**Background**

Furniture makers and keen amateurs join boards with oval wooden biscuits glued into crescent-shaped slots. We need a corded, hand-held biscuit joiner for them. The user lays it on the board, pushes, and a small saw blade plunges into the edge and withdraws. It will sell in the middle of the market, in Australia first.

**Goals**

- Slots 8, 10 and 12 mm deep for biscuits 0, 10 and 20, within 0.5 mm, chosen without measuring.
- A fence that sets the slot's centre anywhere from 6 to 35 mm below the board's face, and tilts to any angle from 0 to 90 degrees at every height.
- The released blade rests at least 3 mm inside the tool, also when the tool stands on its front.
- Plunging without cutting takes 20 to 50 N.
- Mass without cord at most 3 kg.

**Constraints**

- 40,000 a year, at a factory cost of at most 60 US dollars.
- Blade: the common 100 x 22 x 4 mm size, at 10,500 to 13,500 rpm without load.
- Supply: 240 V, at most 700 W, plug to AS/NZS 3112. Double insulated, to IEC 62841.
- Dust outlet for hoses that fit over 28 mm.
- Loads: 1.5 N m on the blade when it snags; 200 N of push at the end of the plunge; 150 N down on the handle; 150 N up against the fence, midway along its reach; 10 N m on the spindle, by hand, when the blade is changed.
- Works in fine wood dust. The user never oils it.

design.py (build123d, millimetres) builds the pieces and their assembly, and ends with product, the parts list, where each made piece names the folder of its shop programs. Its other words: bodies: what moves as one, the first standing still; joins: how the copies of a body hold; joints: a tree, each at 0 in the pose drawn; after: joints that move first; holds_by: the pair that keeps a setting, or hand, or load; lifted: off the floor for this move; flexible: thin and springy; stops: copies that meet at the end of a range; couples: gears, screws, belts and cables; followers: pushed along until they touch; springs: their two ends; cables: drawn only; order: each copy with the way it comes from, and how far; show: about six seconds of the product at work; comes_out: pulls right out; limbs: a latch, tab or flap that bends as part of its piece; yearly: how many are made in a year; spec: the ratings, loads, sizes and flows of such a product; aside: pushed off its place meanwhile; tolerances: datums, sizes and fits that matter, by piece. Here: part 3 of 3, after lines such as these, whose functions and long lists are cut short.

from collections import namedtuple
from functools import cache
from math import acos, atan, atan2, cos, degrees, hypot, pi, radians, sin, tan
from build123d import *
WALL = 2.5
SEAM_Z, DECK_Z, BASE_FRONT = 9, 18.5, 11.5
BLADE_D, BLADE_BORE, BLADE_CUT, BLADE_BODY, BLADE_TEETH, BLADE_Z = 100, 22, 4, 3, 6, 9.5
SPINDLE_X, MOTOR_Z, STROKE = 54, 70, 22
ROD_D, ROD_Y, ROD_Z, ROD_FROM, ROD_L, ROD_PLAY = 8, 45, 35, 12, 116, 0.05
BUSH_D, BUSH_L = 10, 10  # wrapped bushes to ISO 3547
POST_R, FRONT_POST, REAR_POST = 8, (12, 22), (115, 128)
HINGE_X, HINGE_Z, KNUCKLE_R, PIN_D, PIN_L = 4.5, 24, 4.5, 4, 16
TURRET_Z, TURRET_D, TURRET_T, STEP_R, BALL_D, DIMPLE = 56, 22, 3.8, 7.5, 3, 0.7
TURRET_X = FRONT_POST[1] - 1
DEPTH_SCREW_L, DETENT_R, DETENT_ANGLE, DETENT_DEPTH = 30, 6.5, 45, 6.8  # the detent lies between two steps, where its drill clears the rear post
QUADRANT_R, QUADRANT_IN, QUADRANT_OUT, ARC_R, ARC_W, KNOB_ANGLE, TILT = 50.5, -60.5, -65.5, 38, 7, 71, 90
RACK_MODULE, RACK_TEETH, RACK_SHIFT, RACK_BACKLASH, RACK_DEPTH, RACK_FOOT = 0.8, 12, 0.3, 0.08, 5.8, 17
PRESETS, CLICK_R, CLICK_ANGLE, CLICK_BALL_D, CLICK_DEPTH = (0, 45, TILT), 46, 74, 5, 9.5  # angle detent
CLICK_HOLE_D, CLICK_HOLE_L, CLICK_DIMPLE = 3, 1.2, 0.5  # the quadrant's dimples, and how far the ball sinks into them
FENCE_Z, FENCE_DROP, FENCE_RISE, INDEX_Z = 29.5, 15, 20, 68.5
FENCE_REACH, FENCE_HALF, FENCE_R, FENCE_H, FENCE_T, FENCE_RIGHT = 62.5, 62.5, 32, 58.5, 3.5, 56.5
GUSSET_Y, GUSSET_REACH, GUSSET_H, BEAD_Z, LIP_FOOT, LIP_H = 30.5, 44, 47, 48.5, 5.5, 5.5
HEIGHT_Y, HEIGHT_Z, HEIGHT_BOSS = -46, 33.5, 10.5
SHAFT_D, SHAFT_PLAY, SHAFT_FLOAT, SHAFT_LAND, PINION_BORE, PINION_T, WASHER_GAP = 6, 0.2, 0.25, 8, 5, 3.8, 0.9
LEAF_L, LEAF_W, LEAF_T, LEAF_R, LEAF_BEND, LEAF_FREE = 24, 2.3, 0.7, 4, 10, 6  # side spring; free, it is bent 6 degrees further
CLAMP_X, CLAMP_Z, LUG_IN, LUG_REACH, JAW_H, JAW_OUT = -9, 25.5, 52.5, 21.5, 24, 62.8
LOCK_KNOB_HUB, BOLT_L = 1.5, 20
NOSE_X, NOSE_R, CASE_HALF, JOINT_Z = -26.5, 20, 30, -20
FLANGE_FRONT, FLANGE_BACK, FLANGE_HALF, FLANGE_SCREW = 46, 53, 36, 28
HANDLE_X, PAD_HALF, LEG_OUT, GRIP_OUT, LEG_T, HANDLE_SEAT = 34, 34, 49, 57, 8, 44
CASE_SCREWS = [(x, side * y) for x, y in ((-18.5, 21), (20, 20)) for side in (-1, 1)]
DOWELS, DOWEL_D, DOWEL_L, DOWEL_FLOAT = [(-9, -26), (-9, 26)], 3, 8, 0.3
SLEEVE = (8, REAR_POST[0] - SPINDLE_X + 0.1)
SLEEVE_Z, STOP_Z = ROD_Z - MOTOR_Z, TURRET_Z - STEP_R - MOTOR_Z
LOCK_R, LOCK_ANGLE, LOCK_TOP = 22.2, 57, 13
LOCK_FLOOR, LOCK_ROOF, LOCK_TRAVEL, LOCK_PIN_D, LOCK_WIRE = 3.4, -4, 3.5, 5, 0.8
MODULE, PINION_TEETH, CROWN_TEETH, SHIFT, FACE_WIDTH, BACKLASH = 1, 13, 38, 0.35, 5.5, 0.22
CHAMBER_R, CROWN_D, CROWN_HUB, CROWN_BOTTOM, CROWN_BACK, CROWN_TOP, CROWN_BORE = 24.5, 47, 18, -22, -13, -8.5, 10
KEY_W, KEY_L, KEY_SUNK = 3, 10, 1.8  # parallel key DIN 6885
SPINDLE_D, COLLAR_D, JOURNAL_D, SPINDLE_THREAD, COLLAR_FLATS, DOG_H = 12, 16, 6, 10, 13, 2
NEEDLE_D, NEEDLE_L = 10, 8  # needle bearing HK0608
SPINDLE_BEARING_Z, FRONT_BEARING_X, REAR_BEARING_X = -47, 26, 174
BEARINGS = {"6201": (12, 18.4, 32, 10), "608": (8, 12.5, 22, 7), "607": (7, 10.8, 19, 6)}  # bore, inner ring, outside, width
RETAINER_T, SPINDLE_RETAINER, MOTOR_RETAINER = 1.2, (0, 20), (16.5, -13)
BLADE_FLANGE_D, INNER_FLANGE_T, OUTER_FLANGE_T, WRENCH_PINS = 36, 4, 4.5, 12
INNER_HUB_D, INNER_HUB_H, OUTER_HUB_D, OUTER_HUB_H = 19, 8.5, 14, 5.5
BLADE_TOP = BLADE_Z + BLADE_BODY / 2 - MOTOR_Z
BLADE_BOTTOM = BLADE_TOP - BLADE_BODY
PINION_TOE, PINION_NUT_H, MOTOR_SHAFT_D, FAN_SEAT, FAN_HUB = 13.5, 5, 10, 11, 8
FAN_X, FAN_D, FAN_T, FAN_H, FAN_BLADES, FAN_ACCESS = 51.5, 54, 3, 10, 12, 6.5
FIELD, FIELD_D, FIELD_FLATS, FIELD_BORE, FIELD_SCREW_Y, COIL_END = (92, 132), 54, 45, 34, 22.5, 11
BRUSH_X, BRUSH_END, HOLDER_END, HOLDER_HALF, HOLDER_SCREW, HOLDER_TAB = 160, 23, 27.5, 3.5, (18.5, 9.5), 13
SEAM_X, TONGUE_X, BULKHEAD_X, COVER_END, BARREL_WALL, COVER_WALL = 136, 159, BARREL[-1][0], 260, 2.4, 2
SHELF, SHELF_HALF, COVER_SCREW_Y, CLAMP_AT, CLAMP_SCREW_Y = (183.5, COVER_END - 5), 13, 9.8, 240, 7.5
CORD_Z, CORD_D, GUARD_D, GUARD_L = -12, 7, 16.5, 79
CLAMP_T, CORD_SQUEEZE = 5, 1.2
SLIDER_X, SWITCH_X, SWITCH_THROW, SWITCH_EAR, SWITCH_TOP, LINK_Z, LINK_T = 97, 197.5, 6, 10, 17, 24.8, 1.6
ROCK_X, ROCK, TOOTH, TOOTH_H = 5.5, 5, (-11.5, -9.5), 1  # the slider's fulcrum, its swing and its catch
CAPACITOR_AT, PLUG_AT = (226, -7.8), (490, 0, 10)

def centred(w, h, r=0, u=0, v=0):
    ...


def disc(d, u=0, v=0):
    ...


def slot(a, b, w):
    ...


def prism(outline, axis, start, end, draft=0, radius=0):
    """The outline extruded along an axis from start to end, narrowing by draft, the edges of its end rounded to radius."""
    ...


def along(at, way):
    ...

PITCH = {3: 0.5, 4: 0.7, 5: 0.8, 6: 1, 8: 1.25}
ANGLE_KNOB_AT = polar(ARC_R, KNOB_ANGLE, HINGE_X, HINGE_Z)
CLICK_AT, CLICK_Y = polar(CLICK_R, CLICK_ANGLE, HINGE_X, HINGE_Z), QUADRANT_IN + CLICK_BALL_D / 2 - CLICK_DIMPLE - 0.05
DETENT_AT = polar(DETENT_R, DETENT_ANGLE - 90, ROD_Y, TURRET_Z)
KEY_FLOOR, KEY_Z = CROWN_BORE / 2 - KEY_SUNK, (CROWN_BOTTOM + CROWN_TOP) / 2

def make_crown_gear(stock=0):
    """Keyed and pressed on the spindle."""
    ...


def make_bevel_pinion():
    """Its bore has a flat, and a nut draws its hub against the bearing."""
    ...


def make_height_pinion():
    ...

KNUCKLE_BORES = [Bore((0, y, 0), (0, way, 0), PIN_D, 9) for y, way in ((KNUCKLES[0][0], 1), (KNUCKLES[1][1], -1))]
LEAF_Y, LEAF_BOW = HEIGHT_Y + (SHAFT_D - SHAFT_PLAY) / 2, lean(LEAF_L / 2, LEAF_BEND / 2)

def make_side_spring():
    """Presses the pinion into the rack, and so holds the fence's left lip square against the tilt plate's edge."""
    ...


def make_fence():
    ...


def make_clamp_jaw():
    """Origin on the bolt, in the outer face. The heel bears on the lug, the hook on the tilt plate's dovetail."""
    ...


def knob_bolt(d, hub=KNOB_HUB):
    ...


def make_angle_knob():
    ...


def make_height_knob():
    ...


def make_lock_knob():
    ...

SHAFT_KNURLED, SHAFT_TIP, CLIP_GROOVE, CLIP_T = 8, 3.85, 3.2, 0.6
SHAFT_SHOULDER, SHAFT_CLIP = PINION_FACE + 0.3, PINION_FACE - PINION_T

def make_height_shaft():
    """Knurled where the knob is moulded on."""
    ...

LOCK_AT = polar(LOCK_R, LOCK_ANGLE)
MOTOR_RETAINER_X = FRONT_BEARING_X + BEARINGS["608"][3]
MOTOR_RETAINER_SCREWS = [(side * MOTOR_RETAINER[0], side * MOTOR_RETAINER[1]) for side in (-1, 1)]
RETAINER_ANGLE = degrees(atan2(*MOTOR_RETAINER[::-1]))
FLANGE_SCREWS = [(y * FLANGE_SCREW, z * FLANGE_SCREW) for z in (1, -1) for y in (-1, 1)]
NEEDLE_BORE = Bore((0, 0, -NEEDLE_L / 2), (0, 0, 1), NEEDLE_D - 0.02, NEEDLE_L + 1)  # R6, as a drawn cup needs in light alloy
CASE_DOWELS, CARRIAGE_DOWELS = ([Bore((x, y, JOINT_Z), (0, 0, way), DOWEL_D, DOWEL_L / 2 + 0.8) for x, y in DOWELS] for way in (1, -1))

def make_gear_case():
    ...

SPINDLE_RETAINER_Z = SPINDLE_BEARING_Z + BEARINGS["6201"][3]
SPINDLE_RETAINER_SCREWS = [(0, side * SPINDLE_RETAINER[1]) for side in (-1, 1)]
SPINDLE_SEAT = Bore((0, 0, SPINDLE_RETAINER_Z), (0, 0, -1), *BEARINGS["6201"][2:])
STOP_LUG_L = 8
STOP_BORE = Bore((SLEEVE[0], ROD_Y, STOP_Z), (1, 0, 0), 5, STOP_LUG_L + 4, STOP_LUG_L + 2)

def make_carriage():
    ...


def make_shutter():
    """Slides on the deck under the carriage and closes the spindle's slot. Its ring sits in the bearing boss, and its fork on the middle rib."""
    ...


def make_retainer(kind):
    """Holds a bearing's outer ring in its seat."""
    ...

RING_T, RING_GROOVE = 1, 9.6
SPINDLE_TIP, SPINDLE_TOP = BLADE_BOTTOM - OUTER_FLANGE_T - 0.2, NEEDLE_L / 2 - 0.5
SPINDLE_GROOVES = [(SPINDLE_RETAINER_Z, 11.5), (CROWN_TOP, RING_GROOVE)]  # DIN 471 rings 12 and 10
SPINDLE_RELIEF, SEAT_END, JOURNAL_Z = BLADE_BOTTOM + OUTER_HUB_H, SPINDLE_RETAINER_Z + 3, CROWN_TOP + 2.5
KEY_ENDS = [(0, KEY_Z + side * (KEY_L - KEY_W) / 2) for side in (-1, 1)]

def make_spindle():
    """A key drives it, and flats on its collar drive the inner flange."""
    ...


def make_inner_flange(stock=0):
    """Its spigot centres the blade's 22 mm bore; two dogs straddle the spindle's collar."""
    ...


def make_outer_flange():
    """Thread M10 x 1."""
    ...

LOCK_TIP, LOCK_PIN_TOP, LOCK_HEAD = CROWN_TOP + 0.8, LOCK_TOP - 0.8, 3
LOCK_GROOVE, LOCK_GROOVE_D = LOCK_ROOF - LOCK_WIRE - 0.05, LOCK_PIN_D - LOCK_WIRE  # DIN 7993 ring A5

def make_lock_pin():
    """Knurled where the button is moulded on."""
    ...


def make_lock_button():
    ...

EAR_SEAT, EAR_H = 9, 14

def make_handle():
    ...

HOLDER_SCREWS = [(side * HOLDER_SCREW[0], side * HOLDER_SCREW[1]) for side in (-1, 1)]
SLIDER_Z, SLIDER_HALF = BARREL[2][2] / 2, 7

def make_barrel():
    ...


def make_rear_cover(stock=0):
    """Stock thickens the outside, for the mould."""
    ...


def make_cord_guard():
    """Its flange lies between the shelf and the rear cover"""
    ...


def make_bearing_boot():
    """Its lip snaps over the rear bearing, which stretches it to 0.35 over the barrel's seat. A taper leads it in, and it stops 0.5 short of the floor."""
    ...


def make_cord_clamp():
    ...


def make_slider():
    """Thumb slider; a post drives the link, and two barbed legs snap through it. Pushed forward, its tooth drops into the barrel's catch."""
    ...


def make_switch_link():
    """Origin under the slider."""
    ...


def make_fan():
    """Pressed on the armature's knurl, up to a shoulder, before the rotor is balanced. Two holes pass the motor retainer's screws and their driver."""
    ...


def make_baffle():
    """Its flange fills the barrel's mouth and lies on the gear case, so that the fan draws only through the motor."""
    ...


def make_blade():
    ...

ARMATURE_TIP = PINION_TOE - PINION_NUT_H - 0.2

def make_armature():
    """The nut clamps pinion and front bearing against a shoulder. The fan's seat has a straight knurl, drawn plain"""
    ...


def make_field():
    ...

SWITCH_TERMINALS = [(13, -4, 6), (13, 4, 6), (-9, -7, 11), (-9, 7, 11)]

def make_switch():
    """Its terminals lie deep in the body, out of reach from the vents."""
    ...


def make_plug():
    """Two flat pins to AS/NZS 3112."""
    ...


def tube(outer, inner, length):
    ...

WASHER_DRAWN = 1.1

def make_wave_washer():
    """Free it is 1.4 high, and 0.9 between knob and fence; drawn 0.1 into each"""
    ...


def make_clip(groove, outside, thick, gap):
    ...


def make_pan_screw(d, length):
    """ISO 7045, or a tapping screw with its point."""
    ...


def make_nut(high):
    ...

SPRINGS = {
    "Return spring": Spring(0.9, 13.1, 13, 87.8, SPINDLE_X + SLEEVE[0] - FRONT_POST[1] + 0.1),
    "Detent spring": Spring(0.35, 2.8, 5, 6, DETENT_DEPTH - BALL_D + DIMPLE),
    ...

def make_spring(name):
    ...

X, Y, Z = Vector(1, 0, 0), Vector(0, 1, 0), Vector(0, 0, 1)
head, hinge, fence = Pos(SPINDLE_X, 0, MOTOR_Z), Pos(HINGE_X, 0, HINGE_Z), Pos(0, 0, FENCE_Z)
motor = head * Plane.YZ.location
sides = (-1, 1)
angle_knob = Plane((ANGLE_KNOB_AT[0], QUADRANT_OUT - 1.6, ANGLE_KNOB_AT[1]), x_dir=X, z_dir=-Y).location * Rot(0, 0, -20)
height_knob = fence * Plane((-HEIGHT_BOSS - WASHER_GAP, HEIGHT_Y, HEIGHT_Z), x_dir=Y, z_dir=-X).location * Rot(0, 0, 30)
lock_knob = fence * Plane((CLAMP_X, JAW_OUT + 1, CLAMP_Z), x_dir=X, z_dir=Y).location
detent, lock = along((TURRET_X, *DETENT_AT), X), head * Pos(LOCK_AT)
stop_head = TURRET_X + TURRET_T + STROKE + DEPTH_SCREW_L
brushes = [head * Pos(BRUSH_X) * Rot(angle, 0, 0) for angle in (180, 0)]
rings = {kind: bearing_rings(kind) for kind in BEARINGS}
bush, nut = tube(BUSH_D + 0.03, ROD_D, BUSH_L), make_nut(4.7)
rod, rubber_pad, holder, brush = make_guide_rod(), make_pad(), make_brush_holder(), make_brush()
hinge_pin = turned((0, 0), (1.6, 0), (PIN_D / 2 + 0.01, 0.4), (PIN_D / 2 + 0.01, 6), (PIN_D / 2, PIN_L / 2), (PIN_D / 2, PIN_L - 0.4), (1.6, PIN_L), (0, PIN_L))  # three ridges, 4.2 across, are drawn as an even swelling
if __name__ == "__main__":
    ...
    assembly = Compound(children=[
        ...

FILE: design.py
        *[hinge * along(b.at, b.way) * hinge_pin for b in KNUCKLE_BORES],  # Hinge pin
        angle_knob * make_angle_knob(),  # Angle knob-1
        angle_knob * knob_bolt(6),  # Angle bolt-1
        angle_knob * Pos(0, 0, -1.6) * tube(12, 6.4, 1.6),  # Angle washer-1
        fence * make_fence(),  # Fence-1

        fence * Plane((-LEAF_W / 2 - 0.05, LEAF_Y, HEIGHT_Z), x_dir=Z, z_dir=Y).location * make_side_spring(),  # Side spring-1
        height_knob * make_height_knob(),  # Height knob-1
        height_knob * make_height_shaft(),  # Height shaft-1
        height_knob * Pos(0, 0, -(WASHER_GAP + WASHER_DRAWN) / 2) * make_wave_washer(),  # Wave washer-1
        height_knob * Pos(0, 0, SHAFT_CLIP) * make_height_pinion(),  # Height pinion-1
        height_knob * Pos(0, 0, SHAFT_CLIP - CLIP_T) * make_clip(CLIP_GROOVE, 7, CLIP_T, 2.7),  # E-clip-1
        fence * Pos(CLAMP_X, JAW_OUT, CLAMP_Z) * make_clamp_jaw(),  # Clamp jaw-1
        lock_knob * make_lock_knob(),  # Lock knob-1
        lock_knob * knob_bolt(5, LOCK_KNOB_HUB),  # Lock bolt-1
        lock_knob * Pos(0, 0, -1) * tube(10, 5.3, 1),  # Lock washer-1
        lock_knob * Pos(0, 0, LUG_IN - JAW_OUT - 5.7) * nut,  # Nut-1
        head * make_carriage(),  # Carriage-1
        *[head * along((x, s * ROD_Y, SLEEVE_Z), X) * bush for x in (SLEEVE[0], SLEEVE[1] - BUSH_L) for s in sides],  # Guide bush
        Pos(SPINDLE_X, 0, DECK_Z + 0.15) * make_shutter(),  # Shutter-1
        head * make_gear_case(),  # Gear case-1
        *[head * Pos(x, y, JOINT_Z - DOWEL_L / 2) * prism(disc(DOWEL_D), "z", 0, DOWEL_L) for x, y in DOWELS],  # Dowel
        *[head * along((x, y, SLEEVE_Z), -Z) * make_pan_screw(4, 25) for x, y in CASE_SCREWS],  # Carriage screw
        along((stop_head, ROD_Y, TURRET_Z - STEP_R), X) * make_pan_screw(5, DEPTH_SCREW_L),  # Depth screw-1
        head * Plane.YZ.location * Pos(ROD_Y, STOP_Z, SLEEVE[0] + STOP_LUG_L) * nut,  # Nut-2
        head * make_spindle(),  # Spindle-1
        head * Pos(0, 0, SPINDLE_BEARING_Z) * rings["6201"][0],  # Spindle bearing inner-1
        head * Pos(0, 0, SPINDLE_BEARING_Z) * rings["6201"][1],  # Spindle bearing outer-1
        head * Pos(0, 0, SPINDLE_RETAINER_Z) * Rot(0, 0, 90) * make_retainer("spindle"),  # Spindle retainer-1
        *[head * Pos(x, y, SPINDLE_RETAINER_Z + RETAINER_T) * make_pan_screw(4, 8) for x, y in SPINDLE_RETAINER_SCREWS],  # Spindle retainer screw
        head * Pos(0, 0, SPINDLE_RETAINER_Z) * make_clip(SPINDLE_GROOVES[0][1], 15.5, RING_T, 2),  # Bearing circlip-1
        head * Pos(0, 0, CROWN_TOP) * make_clip(RING_GROOVE, 13.2, RING_T, 2),  # Gear circlip-1
        head * prism(slot(*KEY_ENDS, KEY_W), "y", KEY_FLOOR, KEY_FLOOR + KEY_W),  # Key-1
        head * make_crown_gear(),  # Crown gear-1
        head * Pos(0, 0, -NEEDLE_L / 2) * tube(NEEDLE_D + 0.01, JOURNAL_D + 0.02, NEEDLE_L),  # Needle bearing-1
        head * Pos(0, 0, BLADE_TOP) * make_inner_flange(),  # Inner flange-1
        Pos(SPINDLE_X, 0, BLADE_Z) * make_blade(),  # Blade-1
        head * Pos(0, 0, BLADE_BOTTOM) * make_outer_flange(),  # Outer flange-1
        lock * make_lock_pin(),  # Lock pin-1
        lock * make_lock_button(),  # Lock button-1
        lock * Pos(0, 0, LOCK_FLOOR) * make_spring("Lock spring"),  # Lock spring-1
        lock * Pos(0, 0, LOCK_ROOF - LOCK_WIRE / 2) * Solid.revolve(Plane.XZ * disc(LOCK_WIRE, (LOCK_GROOVE_D + LOCK_WIRE) / 2), 335, Axis.Z),  # Lock ring-1
        motor * make_armature(),  # Armature-1
        motor * Rot(0, 180, 0) * make_bevel_pinion(),  # Bevel pinion-1
        motor * Pos(0, 0, PINION_TOE - PINION_NUT_H) * make_nut(PINION_NUT_H),  # Pinion nut-1
        motor * Pos(0, 0, FRONT_BEARING_X) * rings["608"][0],  # Front bearing inner-1
        motor * Pos(0, 0, FRONT_BEARING_X) * rings["608"][1],  # Front bearing outer-1
        motor * Pos(0, 0, REAR_BEARING_X) * rings["607"][0],  # Rear bearing inner-1
        motor * Pos(0, 0, REAR_BEARING_X) * rings["607"][1],  # Rear bearing outer-1
        motor * Pos(0, 0, REAR_BEARING_X) * make_bearing_boot(),  # Bearing boot-1
        motor * Pos(0, 0, MOTOR_RETAINER_X) * Rot(0, 0, RETAINER_ANGLE) * make_retainer("motor"),  # Motor retainer-1
        *[motor * Pos(y, z, MOTOR_RETAINER_X + RETAINER_T) * make_pan_screw(3, 6) for y, z in MOTOR_RETAINER_SCREWS],  # Motor retainer screw
        motor * Pos(0, 0, FAN_X) * Rot(0, 0, RETAINER_ANGLE) * make_fan(),  # Fan-1
        motor * Pos(0, 0, FLANGE_BACK) * make_baffle(),  # Baffle-1
        head * make_barrel(),  # Barrel-1

        head * make_field(),  # Field-1
        *[head * along((FIELD[0], s * FIELD_SCREW_Y, 0), -X) * make_pan_screw(3.5, 50) for s in sides],  # Field screw
        head * Pos(HANDLE_X) * make_handle(),  # Handle-1
        *[head * along((HANDLE_X, s * HANDLE_SEAT, 0), s * Y) * Rot(0, 0, 20) * make_pan_screw(8, 20) for s in sides],  # Handle screw
        *[head * along((HANDLE_X + EAR_SEAT if z > 0 else FLANGE_FRONT, y, z), -X) * make_pan_screw(4.2, 22) for y, z in FLANGE_SCREWS],  # Barrel screw
        *[place * holder for place in brushes],  # Brush holder
        *[place * brush for place in brushes],  # Brush
        *[place * along((0, BRUSH_END, 0), Y) * make_spring("Brush spring") for place in brushes],  # Brush spring
        *[motor * Pos(y, z, BULKHEAD_X + 1) * make_pan_screw(2.9, 9.5) for y, z in HOLDER_SCREWS],  # Small screw
        *[head * Pos(SWITCH_X, s * SWITCH_EAR, WALL / 2 + 1.5) * make_pan_screw(2.9, 9.5) for s in sides],  # Small screw
        head * Pos(SWITCH_X) * make_switch(),  # Switch-1
        head * Pos(SWITCH_X) * prism(centred(4, 5), "z", SWITCH_TOP - 3, LINK_Z - 0.1),  # Switch knob-1
        head * Pos(SLIDER_X, 0, LINK_Z) * make_switch_link(),  # Switch link-1
        head * Pos(SLIDER_X, 0, SLIDER_Z) * make_slider(),  # Slider-1
        head * Pos(CAPACITOR_AT) * prism(centred(18, 7, 1), "z", WALL / 2, 14.5),  # Capacitor-1
        head * Pos(CLAMP_AT, 0, CORD_Z - 2) * make_cord_clamp(),  # Cord clamp-1
        *[head * along((CLAMP_AT, s * CLAMP_SCREW_Y, CORD_Z - 2 - CLAMP_T), -Z) * make_pan_screw(2.9, 16) for s in sides],  # Clamp screw
        head * make_rear_cover(),  # Rear cover-1
        *[motor * Pos(s * COVER_SCREW_Y, 0, COVER_END) * make_pan_screw(3.5, 13) for s in sides],  # Cover screw
        motor * Pos(0, CORD_Z, COVER_END) * make_cord_guard(),  # Cord guard-1
        Pos(PLUG_AT) * make_plug(),  # Plug-1
    ])


def made(name, material, finish):
    return {name: {"folder": name.lower().replace(" ", "_").replace("-", "_"), "material": material, "finish": finish}}


def unit(name, finish, material, **more):
    return {"bought": name, "finish": finish, "material": material, **more}


def copies(name, count):
    return [f"{name}-{k + 1}" for k in range(count)]


def on_head(x, y, z):
    return [x + SPINDLE_X, y, z + MOTOR_Z]


def lead(colour, *points, d=1.8):
    """A wire through points of the head, each passed in the direction from the one before to the one after."""
    ways = [(Vector(b) - Vector(a)).normalized() for a, b in zip([points[0], *points], [*points[1:], points[-1]])]
    return {"d": d, "finish": f"{colour} plastic", "through": [["head", on_head(*p), list(way)] for p, way in zip(points, ways)]}


def put(names, way, travel=40):
    return {"put": names.split(", ") if isinstance(names, str) else names, "from": way, "travel": travel}


def thread(d, pitch, start, end, male=True):
    return {"male": male, "d": d, "pitch": pitch, "from": [0, 0, start], "to": [0, 0, end]}


def in_line(*bores):
    """A seat of the spindle's bearings and the dowel holes are cut in one set-up, and held to each other."""
    features = [{"at": [x + d / 2, y, z + 2 * way[2]], "size": "H7", "position": 0.02} for (x, y, z), way, d, *_ in bores]
    return {"datums": [[0, 1.5 - CASE_HALF, JOINT_Z], *(feature["at"] for feature in features[:2])], "features": features}


UP, DOWN, FRONT, BACK, LEFT, RIGHT = [0, 0, 1], [0, 0, -1], [-1, 0, 0], [1, 0, 0], [0, -1, 0], [0, 1, 0]
ALLOY, NYLON, SILVER, LIME, GREY, BLACK = "aluminium A380", "PA6-GF30", "#c9cacc paint", "#b9cc3c plastic", "#414345 plastic", "#232323 plastic"
LOOSE, TRIM, CORD_END, COIL = 180, 900, (CLAMP_AT - 7, 0, CORD_Z), FIELD[1] + COIL_END
MOTOR = "universal motor 240 V 600 W, 35000 rpm idle, 0.17 Nm at 21000 rpm, double insulated, with thermal fuse"
SWITCH = "spring-return slide switch, double pole, 250 V 6 A, 6 N, with recessed push-in terminals"
RACK_RATIO = radians(RACK_MODULE * RACK_TEETH / 2)
TERMINALS = [(SWITCH_X + x, y, z) for x, y, z in SWITCH_TERMINALS]
product = {
    "name": "Biscuit joiner",
    "yearly": 40000,
    "pieces": {
        **{k: v for name in ("Base", "Blade cover", "Gear case", "Tilt plate", "Fence", "Clamp jaw") for k, v in made(name, ALLOY, SILVER).items()},
        "Carriage": {"folder": "carriage", "material": ALLOY, "finish": SILVER, "threads": [{"male": False, "d": 5, "pitch": PITCH[5], "from": STOP_BORE.at, "to": [SLEEVE[0] + STOP_LUG_L, ROD_Y, STOP_Z]}]},
        **made("Depth turret", "zinc", "zinc"),
        **made("Barrel", NYLON + " V0", LIME), **made("Rear cover", NYLON + " V0", LIME), **made("Handle", NYLON, GREY), **made("Lock button", NYLON, GREY),
        **{k: v for name in ("Angle knob", "Height knob", "Lock knob", "Fan", "Switch link", "Cord clamp") for k, v in made(name, NYLON, BLACK).items()},
        **made("Baffle", "PA6", BLACK), **made("Slider", "PA6", BLACK), **made("Shutter", "PA6", BLACK),
        **made("Dust spout", "PP", BLACK), **made("Cord guard", "TPE", "#303032 plastic"), **made("Anti-slip pad", "rubber", "black rubber"), **made("Bearing boot", "rubber NBR", "black rubber"),
        **{k: v for name in ("Crown gear", "Bevel pinion", "Height pinion", "Inner flange") for k, v in made(name, "sintered steel", "steel").items()},
        "Spindle": {"folder": "spindle", "material": "case-hardening steel 16MnCr5", "finish": "steel", "threads": [thread(SPINDLE_THREAD, 1, SPINDLE_TIP, SPINDLE_RELIEF)]},
        "Outer flange": {"folder": "outer_flange", "material": "steel C45", "finish": "blackened steel", "threads": [thread(SPINDLE_THREAD, 1, -OUTER_FLANGE_T, OUTER_HUB_H, False)]},
        **made("Guide rod", "hardened shaft steel", "steel"), **made("Height shaft", "cold-heading steel C10C", "zinc steel"), **made("Lock pin", "bolt steel 23MnB4", "blackened steel"),
        **made("Spindle retainer", "steel DC01", "zinc steel"), **made("Motor retainer", "steel DC01", "zinc steel"),
        **{k: v for name in SPRINGS for k, v in made(name, "spring steel", "blackened steel").items()},
        "Side spring": {"folder": "side_spring", "material": "spring steel", "finish": "blackened steel", "flexible": True},
        "Blade": unit("biscuit joiner blade 100 x 22 x 4, 6 carbide teeth", "steel", "tool steel O1"),  # a steel body with brazed carbide tips
        # Armature and field are laminations, copper and insulation; the shaft is insulated from the stack
        "Armature": unit(MOTOR, "copper", "steel", grams=380, threads=[thread(PINION_BORE, PITCH[5], ARMATURE_TIP, PINION_TOE + 1)]),
        "Field": unit(MOTOR, "steel", "steel", grams=420),
        "Brush holder": unit("brush holder 5 x 8", "brass", "brass C260"),
        "Brush": unit("carbon brush 5 x 8 x 12 with pigtail", "black", "carbon", grams=1),
        "Switch": unit(SWITCH, BLACK, "PA6", grams=10),
        "Switch knob": unit(SWITCH, BLACK, "PA6"),
        "Capacitor": unit("suppression capacitor X2 0.22 uF 275 V with 1 Mohm discharge resistor", "#d9b820 plastic", "PBT-GF30"),
        "Plug": unit("mains plug AS/NZS 3112, two pins, 250 V 10 A, moulded on its cord", BLACK, "PVC"),
        "Needle bearing": unit("drawn-cup needle bearing HK0608 6 x 10 x 8", "steel", "bearing steel 100Cr6"),  # cup, cage and needles drawn as one
        "Guide bush": unit(f"wrapped bush ISO 3547 {ROD_D} x {BUSH_D} x {BUSH_L}, steel backed, PTFE lined", "steel", "PTFE", grams=2),  # back and lining drawn as one
        "Key": unit(f"parallel key DIN 6885 A {KEY_W} x {KEY_W} x {KEY_L}", "steel", "steel C45"),
        "Hinge pin": unit(f"grooved pin ISO 8745 {PIN_D} x {PIN_L}", "steel", "steel"),
        "Pinion nut": unit("all-metal lock nut DIN 980 M5", "zinc steel", "steel", threads=[thread(PINION_BORE, PITCH[5], 0, PINION_NUT_H, False)]),
        "Turret screw": unit("shoulder screw 5 x 4 M4 with locking patch", "zinc steel", "steel", threads=[thread(4, 0.7, 0, -7)]),
        "Wave washer": unit("curved spring washer 6.4 x 11.5 x 0.25, 20 N at 0.9 mm", "blackened steel", "spring steel", flexible=True),
        "Bearing circlip": unit("circlip DIN 471 12 x 1", "blackened steel", "spring steel", flexible=True),
        "Gear circlip": unit("circlip DIN 471 10 x 1", "blackened steel", "spring steel", flexible=True),
        "Lock ring": unit("wire snap ring DIN 7993 A5", "blackened steel", "spring steel", flexible=True),
        **{f"{name} bearing {ring}": {"bought": f"BEARING {kind}"} for name, kind in zip(("Spindle", "Front", "Rear"), BEARINGS) for ring in ("inner", "outer")},

        # The set, carriage, retainer and handle screws have a locking patch on their threads
        **{name: {"bought": part} for name, part in {
            "Sole screw": "ISO10642 M4x16", "Set screw": "ISO4026 M4x4", "Detent ball": f"BALL {BALL_D}", "Angle ball": f"BALL {CLICK_BALL_D}", "Dowel": f"ISO2338 {DOWEL_D}x{DOWEL_L}",
            "Angle bolt": f"ISO4017 M6x{BOLT_L}", "Angle washer": "ISO7089 M6", "E-clip": f"DIN6799 {CLIP_GROOVE}",
            "Lock bolt": f"ISO4017 M5x{BOLT_L}", "Lock washer": "ISO7089 M5", "Nut": "ISO4032 M5",
            "Carriage screw": "ISO7045 M4x25", "Depth screw": f"ISO7045 M5x{DEPTH_SCREW_L}", "Spindle retainer screw": "ISO7045 M4x8", "Motor retainer screw": "ISO7045 M3x6",
            "Handle screw": "ISO7045 M8x20", "Field screw": "TAPPING 3.5x50", "Barrel screw": "TAPPING 4.2x22", "Small screw": "TAPPING 2.9x9.5",
            "Clamp screw": "TAPPING 2.9x16", "Cover screw": "TAPPING 3.5x13"}.items()},
    },
    "bodies": {
        "base": ["Base-1"],
        "turret": ["Depth turret-1"],
        "ball": ["Detent ball-1"],
        "angle ball": ["Angle ball-1"],
        "plate": ["Tilt plate-1", *copies("Hinge pin", 2)],
        "angle knob": ["Angle knob-1", "Angle bolt-1"],
        "fence": ["Fence-1", "Clamp jaw-1", "Nut-1", "Lock washer-1", "Wave washer-1", "Side spring-1"],  # the jaw rocks on its heel as the lock knob is undone
        "height knob": ["Height knob-1", "Height shaft-1", "Height pinion-1", "E-clip-1"],
        "lock knob": ["Lock knob-1", "Lock bolt-1"],
        "head": ["Carriage-1", "Shutter-1", "Gear case-1", "Spindle bearing outer-1", "Front bearing outer-1", "Rear bearing outer-1", "Spindle retainer-1", "Motor retainer-1",
                 "Needle bearing-1", "Bearing boot-1", "Lock spring-1", "Baffle-1", "Barrel-1", "Field-1", "Handle-1", "Switch-1", "Capacitor-1", "Cord clamp-1", "Rear cover-1", "Cord guard-1",
                 *(copy for name in ("Guide bush", "Carriage screw", "Barrel screw", "Small screw") for copy in copies(name, 4)),
                 *(copy for name in ("Dowel", "Spindle retainer screw", "Motor retainer screw", "Field screw", "Handle screw", "Brush holder", "Brush", "Brush spring", "Clamp screw", "Cover screw") for copy in copies(name, 2))],
        "depth screw": ["Depth screw-1"],
        "depth nut": ["Nut-2"],
        "rotor": ["Armature-1", "Bevel pinion-1", "Pinion nut-1", "Fan-1", "Front bearing inner-1", "Rear bearing inner-1"],
        "spindle": ["Spindle-1", "Spindle bearing inner-1", "Bearing circlip-1", "Gear circlip-1", "Key-1", "Crown gear-1", "Inner flange-1", "Blade-1", "Outer flange-1"],
        "lock": ["Lock pin-1", "Lock button-1", "Lock ring-1"],
        "slider": ["Slider-1", "Switch link-1", "Switch knob-1"],
    },
    "joins": [
        *([rubber, "Blade cover-1", "glue"] for rubber in copies("Anti-slip pad", 2)),
        *([pin, "Tilt plate-1", "press"] for pin in copies("Hinge pin", 2)),
        *([bush, "Carriage-1", "press"] for bush in copies("Guide bush", 4)),
        ["Crown gear-1", "Spindle-1", "press"], ["Fan-1", "Armature-1", "press"],
        ["Angle knob-1", "Angle bolt-1", "overmould"], ["Lock knob-1", "Lock bolt-1", "overmould"], ["Height knob-1", "Height shaft-1", "overmould"],
        ["Needle bearing-1", "Gear case-1", "press"], ["Spindle bearing inner-1", "Spindle-1", "press"], ["Front bearing inner-1", "Armature-1", "press"],
        ["Rear bearing inner-1", "Armature-1", "press"], ["Rear bearing outer-1", "Bearing boot-1", "press"], ["Bearing boot-1", "Barrel-1", "press"],
        ["Lock button-1", "Lock pin-1", "overmould"], ["Slider-1", "Switch link-1", "snap"], ["Capacitor-1", "Barrel-1", "glue"],
    ],
    "joints": [
        # The whole stroke is had on the turret's disc; its steps end the plunge 5.7, 8 and 10 sooner
        {"name": "plunge", "type": "slide", "on": "base", "moves": "head", "at": [SPINDLE_X + SLEEVE[0], -ROD_Y, ROD_Z], "axis": FRONT, "range": [0, STROKE]},
        {"name": "motor", "type": "hinge", "on": "head", "moves": "rotor", "at": on_head(FRONT_BEARING_X, 0, 0), "axis": FRONT},
        {"name": "blade", "type": "hinge", "on": "head", "moves": "spindle", "at": on_head(0, 0, SPINDLE_BEARING_Z), "axis": DOWN},
        {"name": "switch", "type": "slide", "on": "head", "moves": "slider", "at": on_head(SLIDER_X, 0, SLIDER_Z), "axis": FRONT, "range": [0, SWITCH_THROW], "after": {"rocker": ROCK},
         "holds_by": ["Slider-1", "Barrel-1"]},
        # The lock goes in only where one of the crown gear's three notches lies under it
        {"name": "spindle lock", "type": "slide", "on": "head", "moves": "lock", "at": on_head(*LOCK_AT, 0), "axis": DOWN, "range": [0, LOCK_TRAVEL]},
        {"name": "depth", "type": "hinge", "on": "base", "moves": "turret", "at": [TURRET_X, ROD_Y, TURRET_Z], "axis": FRONT, "holds_by": ["Detent ball-1", "Depth turret-1"]},
        {"name": "trim lock", "type": "screw", "on": "depth screw", "moves": "depth nut", "at": on_head(*STOP_BORE.at), "axis": BACK, "pitch": PITCH[5], "range": [0, TRIM]},
        {"name": "trim", "type": "screw", "on": "head", "moves": "depth screw", "at": on_head(*STOP_BORE.at), "axis": BACK, "pitch": PITCH[5], "range": [-TRIM, 38 * 360], "after": {"trim lock": TRIM},
         "comes_out": True, "holds_by": ["Nut-2", "Carriage-1"]},
        {"name": "detent", "type": "slide", "on": "base", "moves": "ball", "at": [TURRET_X, *DETENT_AT], "axis": FRONT, "range": [0, DIMPLE + 0.1]},
        {"name": "angle detent", "type": "slide", "on": "base", "moves": "angle ball", "at": [CLICK_AT[0], CLICK_Y, CLICK_AT[1]], "axis": RIGHT, "range": [-0.4, CLICK_DIMPLE + 0.1]},
        {"name": "angle lock", "type": "screw", "on": "base", "moves": "angle knob", "at": [ANGLE_KNOB_AT[0], QUADRANT_IN, ANGLE_KNOB_AT[1]], "axis": LEFT, "pitch": PITCH[6], "range": [0, 10 * 360], "comes_out": True},
        {"name": "tilt", "type": "hinge", "on": "base", "moves": "plate", "at": [HINGE_X, 0, HINGE_Z], "axis": LEFT, "range": [0, TILT], "after": {"angle lock": LOOSE}, "lifted": True,
         "holds_by": ["Angle washer-1", "Tilt plate-1"]},
        # The range is the scale's; the rack's foot stops the fence just below it, and above it the fence winds off the plate
        {"name": "height", "type": "slide", "on": "plate", "moves": "fence", "at": [0, 0, FENCE_Z], "axis": UP, "range": [-FENCE_DROP, FENCE_RISE], "after": {"height lock": LOOSE}, "comes_out": True,
         "holds_by": ["Clamp jaw-1", "Tilt plate-1"]},
        {"name": "height knob", "type": "hinge", "on": "fence", "moves": "height knob", "at": [0, HEIGHT_Y, FENCE_Z + HEIGHT_Z], "axis": BACK, "range": [-FENCE_DROP / RACK_RATIO, FENCE_RISE / RACK_RATIO], "after": {"height lock": LOOSE},
         "holds_by": ["Wave washer-1", "Height knob-1"]},
        {"name": "height lock", "type": "screw", "on": "fence", "moves": "lock knob", "at": [CLAMP_X, JAW_OUT, FENCE_Z + CLAMP_Z], "axis": RIGHT, "pitch": PITCH[5], "range": [0, 8 * 360], "comes_out": True},
    ],
    "limbs": [{"name": "rocker", "of": "Switch link-1", "box": [[-10, -6, -1], [ROCK_X, 6, LINK_T + 1]], "at": on_head(SLIDER_X + ROCK_X, 0, LINK_Z + LINK_T / 2),
               "axis": RIGHT, "range": [0, ROCK], "with": ["Slider-1"]}],
    "stops": [
        {"joint": "plunge", "at": 0, "between": ["Carriage-1", "Base-1"]}, {"joint": "plunge", "at": STROKE, "between": ["Depth screw-1", "Depth turret-1"]},
        {"joint": "tilt", "at": 0, "between": ["Tilt plate-1", "Angle bolt-1"]}, {"joint": "tilt", "at": TILT, "between": ["Tilt plate-1", "Angle bolt-1"]},
        {"joint": "spindle lock", "at": 0, "between": ["Lock ring-1", "Gear case-1"]}, {"joint": "spindle lock", "at": LOCK_TRAVEL, "between": ["Lock button-1", "Gear case-1"]},
    ],
    "couples": [
        {"follows": "blade", "drive": "motor", "ratio": PINION_TEETH / CROWN_TEETH, "between": ["Crown gear-1", "Bevel pinion-1"]},
        {"follows": "height", "drive": "height knob", "ratio": RACK_RATIO, "between": ["Tilt plate-1", "Height pinion-1"]},
    ],
    "followers": [{"joint": "detent", "between": ["Detent ball-1", "Depth turret-1"], "toward": -1}, {"joint": "angle detent", "between": ["Angle ball-1", "Tilt plate-1"], "toward": -1}],
    "springs": [
        *({"copy": copy, "from": ["base", [FRONT_POST[1] - 0.1, y, ROD_Z]], "to": ["head", [SPINDLE_X + SLEEVE[0], y, ROD_Z]]} for copy, y in zip(copies("Return spring", 2), (-ROD_Y, ROD_Y))),
        {"copy": "Detent spring-1", "from": ["base", [TURRET_X - DETENT_DEPTH, *DETENT_AT]], "to": ["ball", [TURRET_X + DIMPLE - BALL_D, *DETENT_AT]]},
        {"copy": "Angle spring-1", "from": ["base", [CLICK_AT[0], QUADRANT_IN + CLICK_DEPTH, CLICK_AT[1]]], "to": ["angle ball", [CLICK_AT[0], CLICK_Y + CLICK_BALL_D / 2, CLICK_AT[1]]]},
        {"copy": "Wave washer-1", "from": ["fence", [-HEIGHT_BOSS, HEIGHT_Y, FENCE_Z + HEIGHT_Z]], "to": ["height knob", [-HEIGHT_BOSS - WASHER_GAP, HEIGHT_Y, FENCE_Z + HEIGHT_Z]]},
        {"copy": "Lock spring-1", "from": ["head", on_head(*LOCK_AT, LOCK_FLOOR)], "to": ["lock", on_head(*LOCK_AT, LOCK_TOP - LOCK_HEAD)]},
    ],

    # Double insulated, so two cores and no earth. The cord is 2 m long, and goes through guard and rear cover before it is clamped
    "cables": [
        {"d": CORD_D, "finish": "black rubber", "through": [["head", on_head(*CORD_END), BACK], ["head", on_head(COVER_END + GUARD_L + 8, 0, CORD_Z), BACK], ["base", [PLUG_AT[0] - 34, *PLUG_AT[1:]], BACK]]},
        lead("brown", CORD_END, (CLAMP_AT - 16, 3, -5), (CLAMP_AT - 20, 2, 5), TERMINALS[0]),
        lead("blue", CORD_END, (CLAMP_AT - 16, 7, -6), (CLAMP_AT - 20, 7, 4), TERMINALS[1]),
        *(lead("grey", (CAPACITOR_AT[0] - 9, CAPACITOR_AT[1] + y, z), (SWITCH_X + 19, end[1], z - 1), end, d=1) for y, z, end in ((0, 8, TERMINALS[0]), (2, 12, TERMINALS[1]))),
        lead("red", TERMINALS[2], (187.5, -12, 12), (180, -14, 19), (BULKHEAD_X, -10, 21.5), (COIL, -9, 19)),
        lead("white", TERMINALS[3], (188, 12, 10.5), (184, 18, 4), (178, 17, -15), (BULKHEAD_X + 4, 11, -21.5), (COIL, 9, -19)),
        # From the coils to the brush holders; the brushes' pigtails, inside their springs, are left out
        *(lead("black", (COIL, s * 6, s * 20.5), (BULKHEAD_X + 3, s * 10, s * 21.5), (BRUSH_X + 3, s * 20, s * 15), (BRUSH_X + 3, s * 22, s * 3.5)) for s in (-1, 1)),
    ],
    "order": [
        {"group": "armature", "steps": [{"put": ["Armature-1"]}, put("Fan-1", FRONT, 55), put("Rear bearing inner-1, Rear bearing outer-1", BACK), put("Bearing boot-1", BACK)]},
        # The front bearing's inner ring stands on the anvil while the armature is pressed in; the retainer stays captive between bearing and fan
        {"group": "rotor", "steps": [{"put": ["Front bearing inner-1", "Front bearing outer-1"]}, put("Motor retainer-1", BACK), put("@armature", BACK)]},
        # The link is held up from inside while the slider snaps in, and the gears are greased before the carriage goes on
        {"group": "barrel", "steps": [
            {"put": ["Barrel-1"]}, put("Switch link-1", BACK, 180), put("Slider-1", UP),
            put("Field-1", FRONT, 100), put(copies("Field screw", 2), FRONT, 100), put("Baffle-1", FRONT)]},
        {"group": "carriage", "steps": [
            {"put": ["Carriage-1"]}, put("Guide bush-1, Guide bush-2", FRONT), put("Guide bush-3, Guide bush-4", BACK),
            put("Spindle bearing inner-1, Spindle bearing outer-1", UP), put("Spindle retainer-1", UP), put(copies("Spindle retainer screw", 2), UP),
            put("Spindle-1", DOWN, 70), put("Bearing circlip-1", UP, 50), {"put": ["Key-1"], "path": [[0, KEY_W, 0], [0, 0, 40]]},
            put("Crown gear-1", UP), put("Gear circlip-1", UP), put(copies("Dowel", 2), UP)]},
        {"group": "lock", "steps": [{"put": ["Lock pin-1"]}, put("Lock button-1", UP)]},
        {"group": "depth screw", "steps": [{"put": ["Depth screw-1"]}, put("Nut-2", FRONT)]},
        *({"group": f"brush {k}", "steps": [{"put": [f"Brush holder-{k}"]}, put(f"Brush spring-{k}", way), put(f"Brush-{k}", way)]} for k, way in ((1, RIGHT), (2, LEFT))),
        {"group": "rear cover", "steps": [{"put": ["Rear cover-1"]}, put("Cord guard-1", FRONT, 210)]},
        # Pinion and nut are held in the gear chamber while the armature is turned into them; the retainer is screwed down through the fan
        {"group": "head", "steps": [
            {"put": ["Gear case-1"]}, put("Needle bearing-1", DOWN), put("Lock spring-1", UP), put("@lock", UP), put("Lock ring-1", DOWN),
            {"put": ["Bevel pinion-1"], "path": [[-2.5, 0, 0], [0, 0, -40]]}, put("Pinion nut-1", DOWN), put("@rotor", BACK, 60), put(copies("Motor retainer screw", 2), BACK, 160),
            put("@barrel", BACK, 140), put("Handle-1", UP, 70), put(copies("Barrel screw", 4), FRONT, 80),
            put("Handle screw-1", LEFT), put("Handle screw-2", RIGHT), put("@carriage", DOWN), put(copies("Carriage screw", 4), DOWN),
            put("@brush 1", LEFT), put("@brush 2", RIGHT), put(copies("Small screw", 2), BACK, 120), put("Switch-1, Switch knob-1", LEFT), put("Small screw-3, Small screw-4", UP),
            put("Capacitor-1", UP), put("Cord clamp-1", DOWN), put(copies("Clamp screw", 2), DOWN), put("@rear cover", BACK, 140), put(copies("Cover screw", 2), BACK), put("Shutter-1", DOWN)]},
        *({"group": f"{name} knob".lower(), "steps": [{"put": [f"{name} {insert}-1"]}, put(f"{name} knob-1", way)]}
          for name, insert, way in (("Angle", "bolt", LEFT), ("Height", "shaft", FRONT), ("Lock", "bolt", RIGHT))),
        {"group": "fence", "steps": [
            {"put": ["Fence-1"]}, put("Wave washer-1", FRONT), put("@height knob", FRONT), put("Side spring-1", BACK), put("Height pinion-1", BACK), {"put": ["E-clip-1"], "path": [[0, 4, 2.3], [20, 0, 0]]},
            put("Nut-1", FRONT), put("Clamp jaw-1", RIGHT), put("Lock washer-1", RIGHT), put("@lock knob", RIGHT)]},
        {"group": "cover", "steps": [{"put": ["Blade cover-1"]}, put(copies("Anti-slip pad", 2), FRONT), put("Dust spout-1", UP)]},
        {"put": ["Base-1"]}, put("Detent spring-1", BACK), put("Detent ball-1", BACK), put("Depth turret-1", BACK), put("Turret screw-1", BACK),
        put("@head", UP, 80), put("@depth screw", BACK), put("Return spring-1", LEFT), put("Return spring-2", RIGHT), put(copies("Guide rod", 2), BACK, 130), put(copies("Set screw", 2), UP),
        put("Inner flange-1", DOWN), put("Blade-1", DOWN), put("Outer flange-1", DOWN), put("@cover", DOWN), put(copies("Sole screw", 4), DOWN),
        put("Angle spring-1", LEFT), put("Angle ball-1", LEFT), {**put("Tilt plate-1", UP, 80), "aside": {"Angle ball-1": [0, CLICK_DIMPLE + 0.1, 0]}},
        put("Hinge pin-1", LEFT), put("Hinge pin-2", RIGHT), put("Angle washer-1", LEFT), put("@angle knob", LEFT), put("@fence", UP, 80), put("Plug-1", UP),
    ],
    "show": [
        {"move": {"rocker": ROCK}, "seconds": 0.1}, {"move": {"switch": SWITCH_THROW}, "seconds": 0.3}, {"move": {"rocker": 0}, "seconds": 0.1},
        {"move": {"motor": 1440, "plunge": STROKE}, "seconds": 1.3, "steady": True},
        {"move": {"motor": 2880, "plunge": 0}, "seconds": 1, "steady": True},
        {"move": {"rocker": ROCK}, "seconds": 0.1}, {"move": {"switch": 0}, "seconds": 0.1},
        {"move": {"rocker": 0, "height lock": LOOSE, "angle lock": LOOSE, "depth": 90}, "seconds": 0.5},
        {"move": {"height knob": 150}, "seconds": 0.8},
        {"move": {"tilt": 45}, "seconds": 1},
        {"move": {"tilt": 0, "height knob": 0}, "seconds": 1},
    ],
    "tolerances": {"Gear case": in_line(NEEDLE_BORE, CASE_DOWELS[0]), "Carriage": in_line(SPINDLE_SEAT, *CARRIAGE_DOWELS)},
    "spec": {"volts": 240, "watts": 600, "grams": 2650,
             "work": [{"drive": "plunge", "by": "arm", "out": "plunge", "travel": STROKE},
                      {"drive": "motor", "by": "motor", "out": "blade", "travel": 360 * PINION_TEETH / CROWN_TEETH, "newtons": 380, "rated": 170}],
             "loads": [{"joint": "blade", "newton_metres": 1.5}, {"joint": "plunge", "newtons": 200}, {"on": "Handle-1", "newtons": 150, "way": DOWN},
                       {"on": "Fence-1", "newtons": 150, "way": UP, "at": [-FENCE_REACH / 2, GUSSET_Y, FENCE_Z]}]},
}
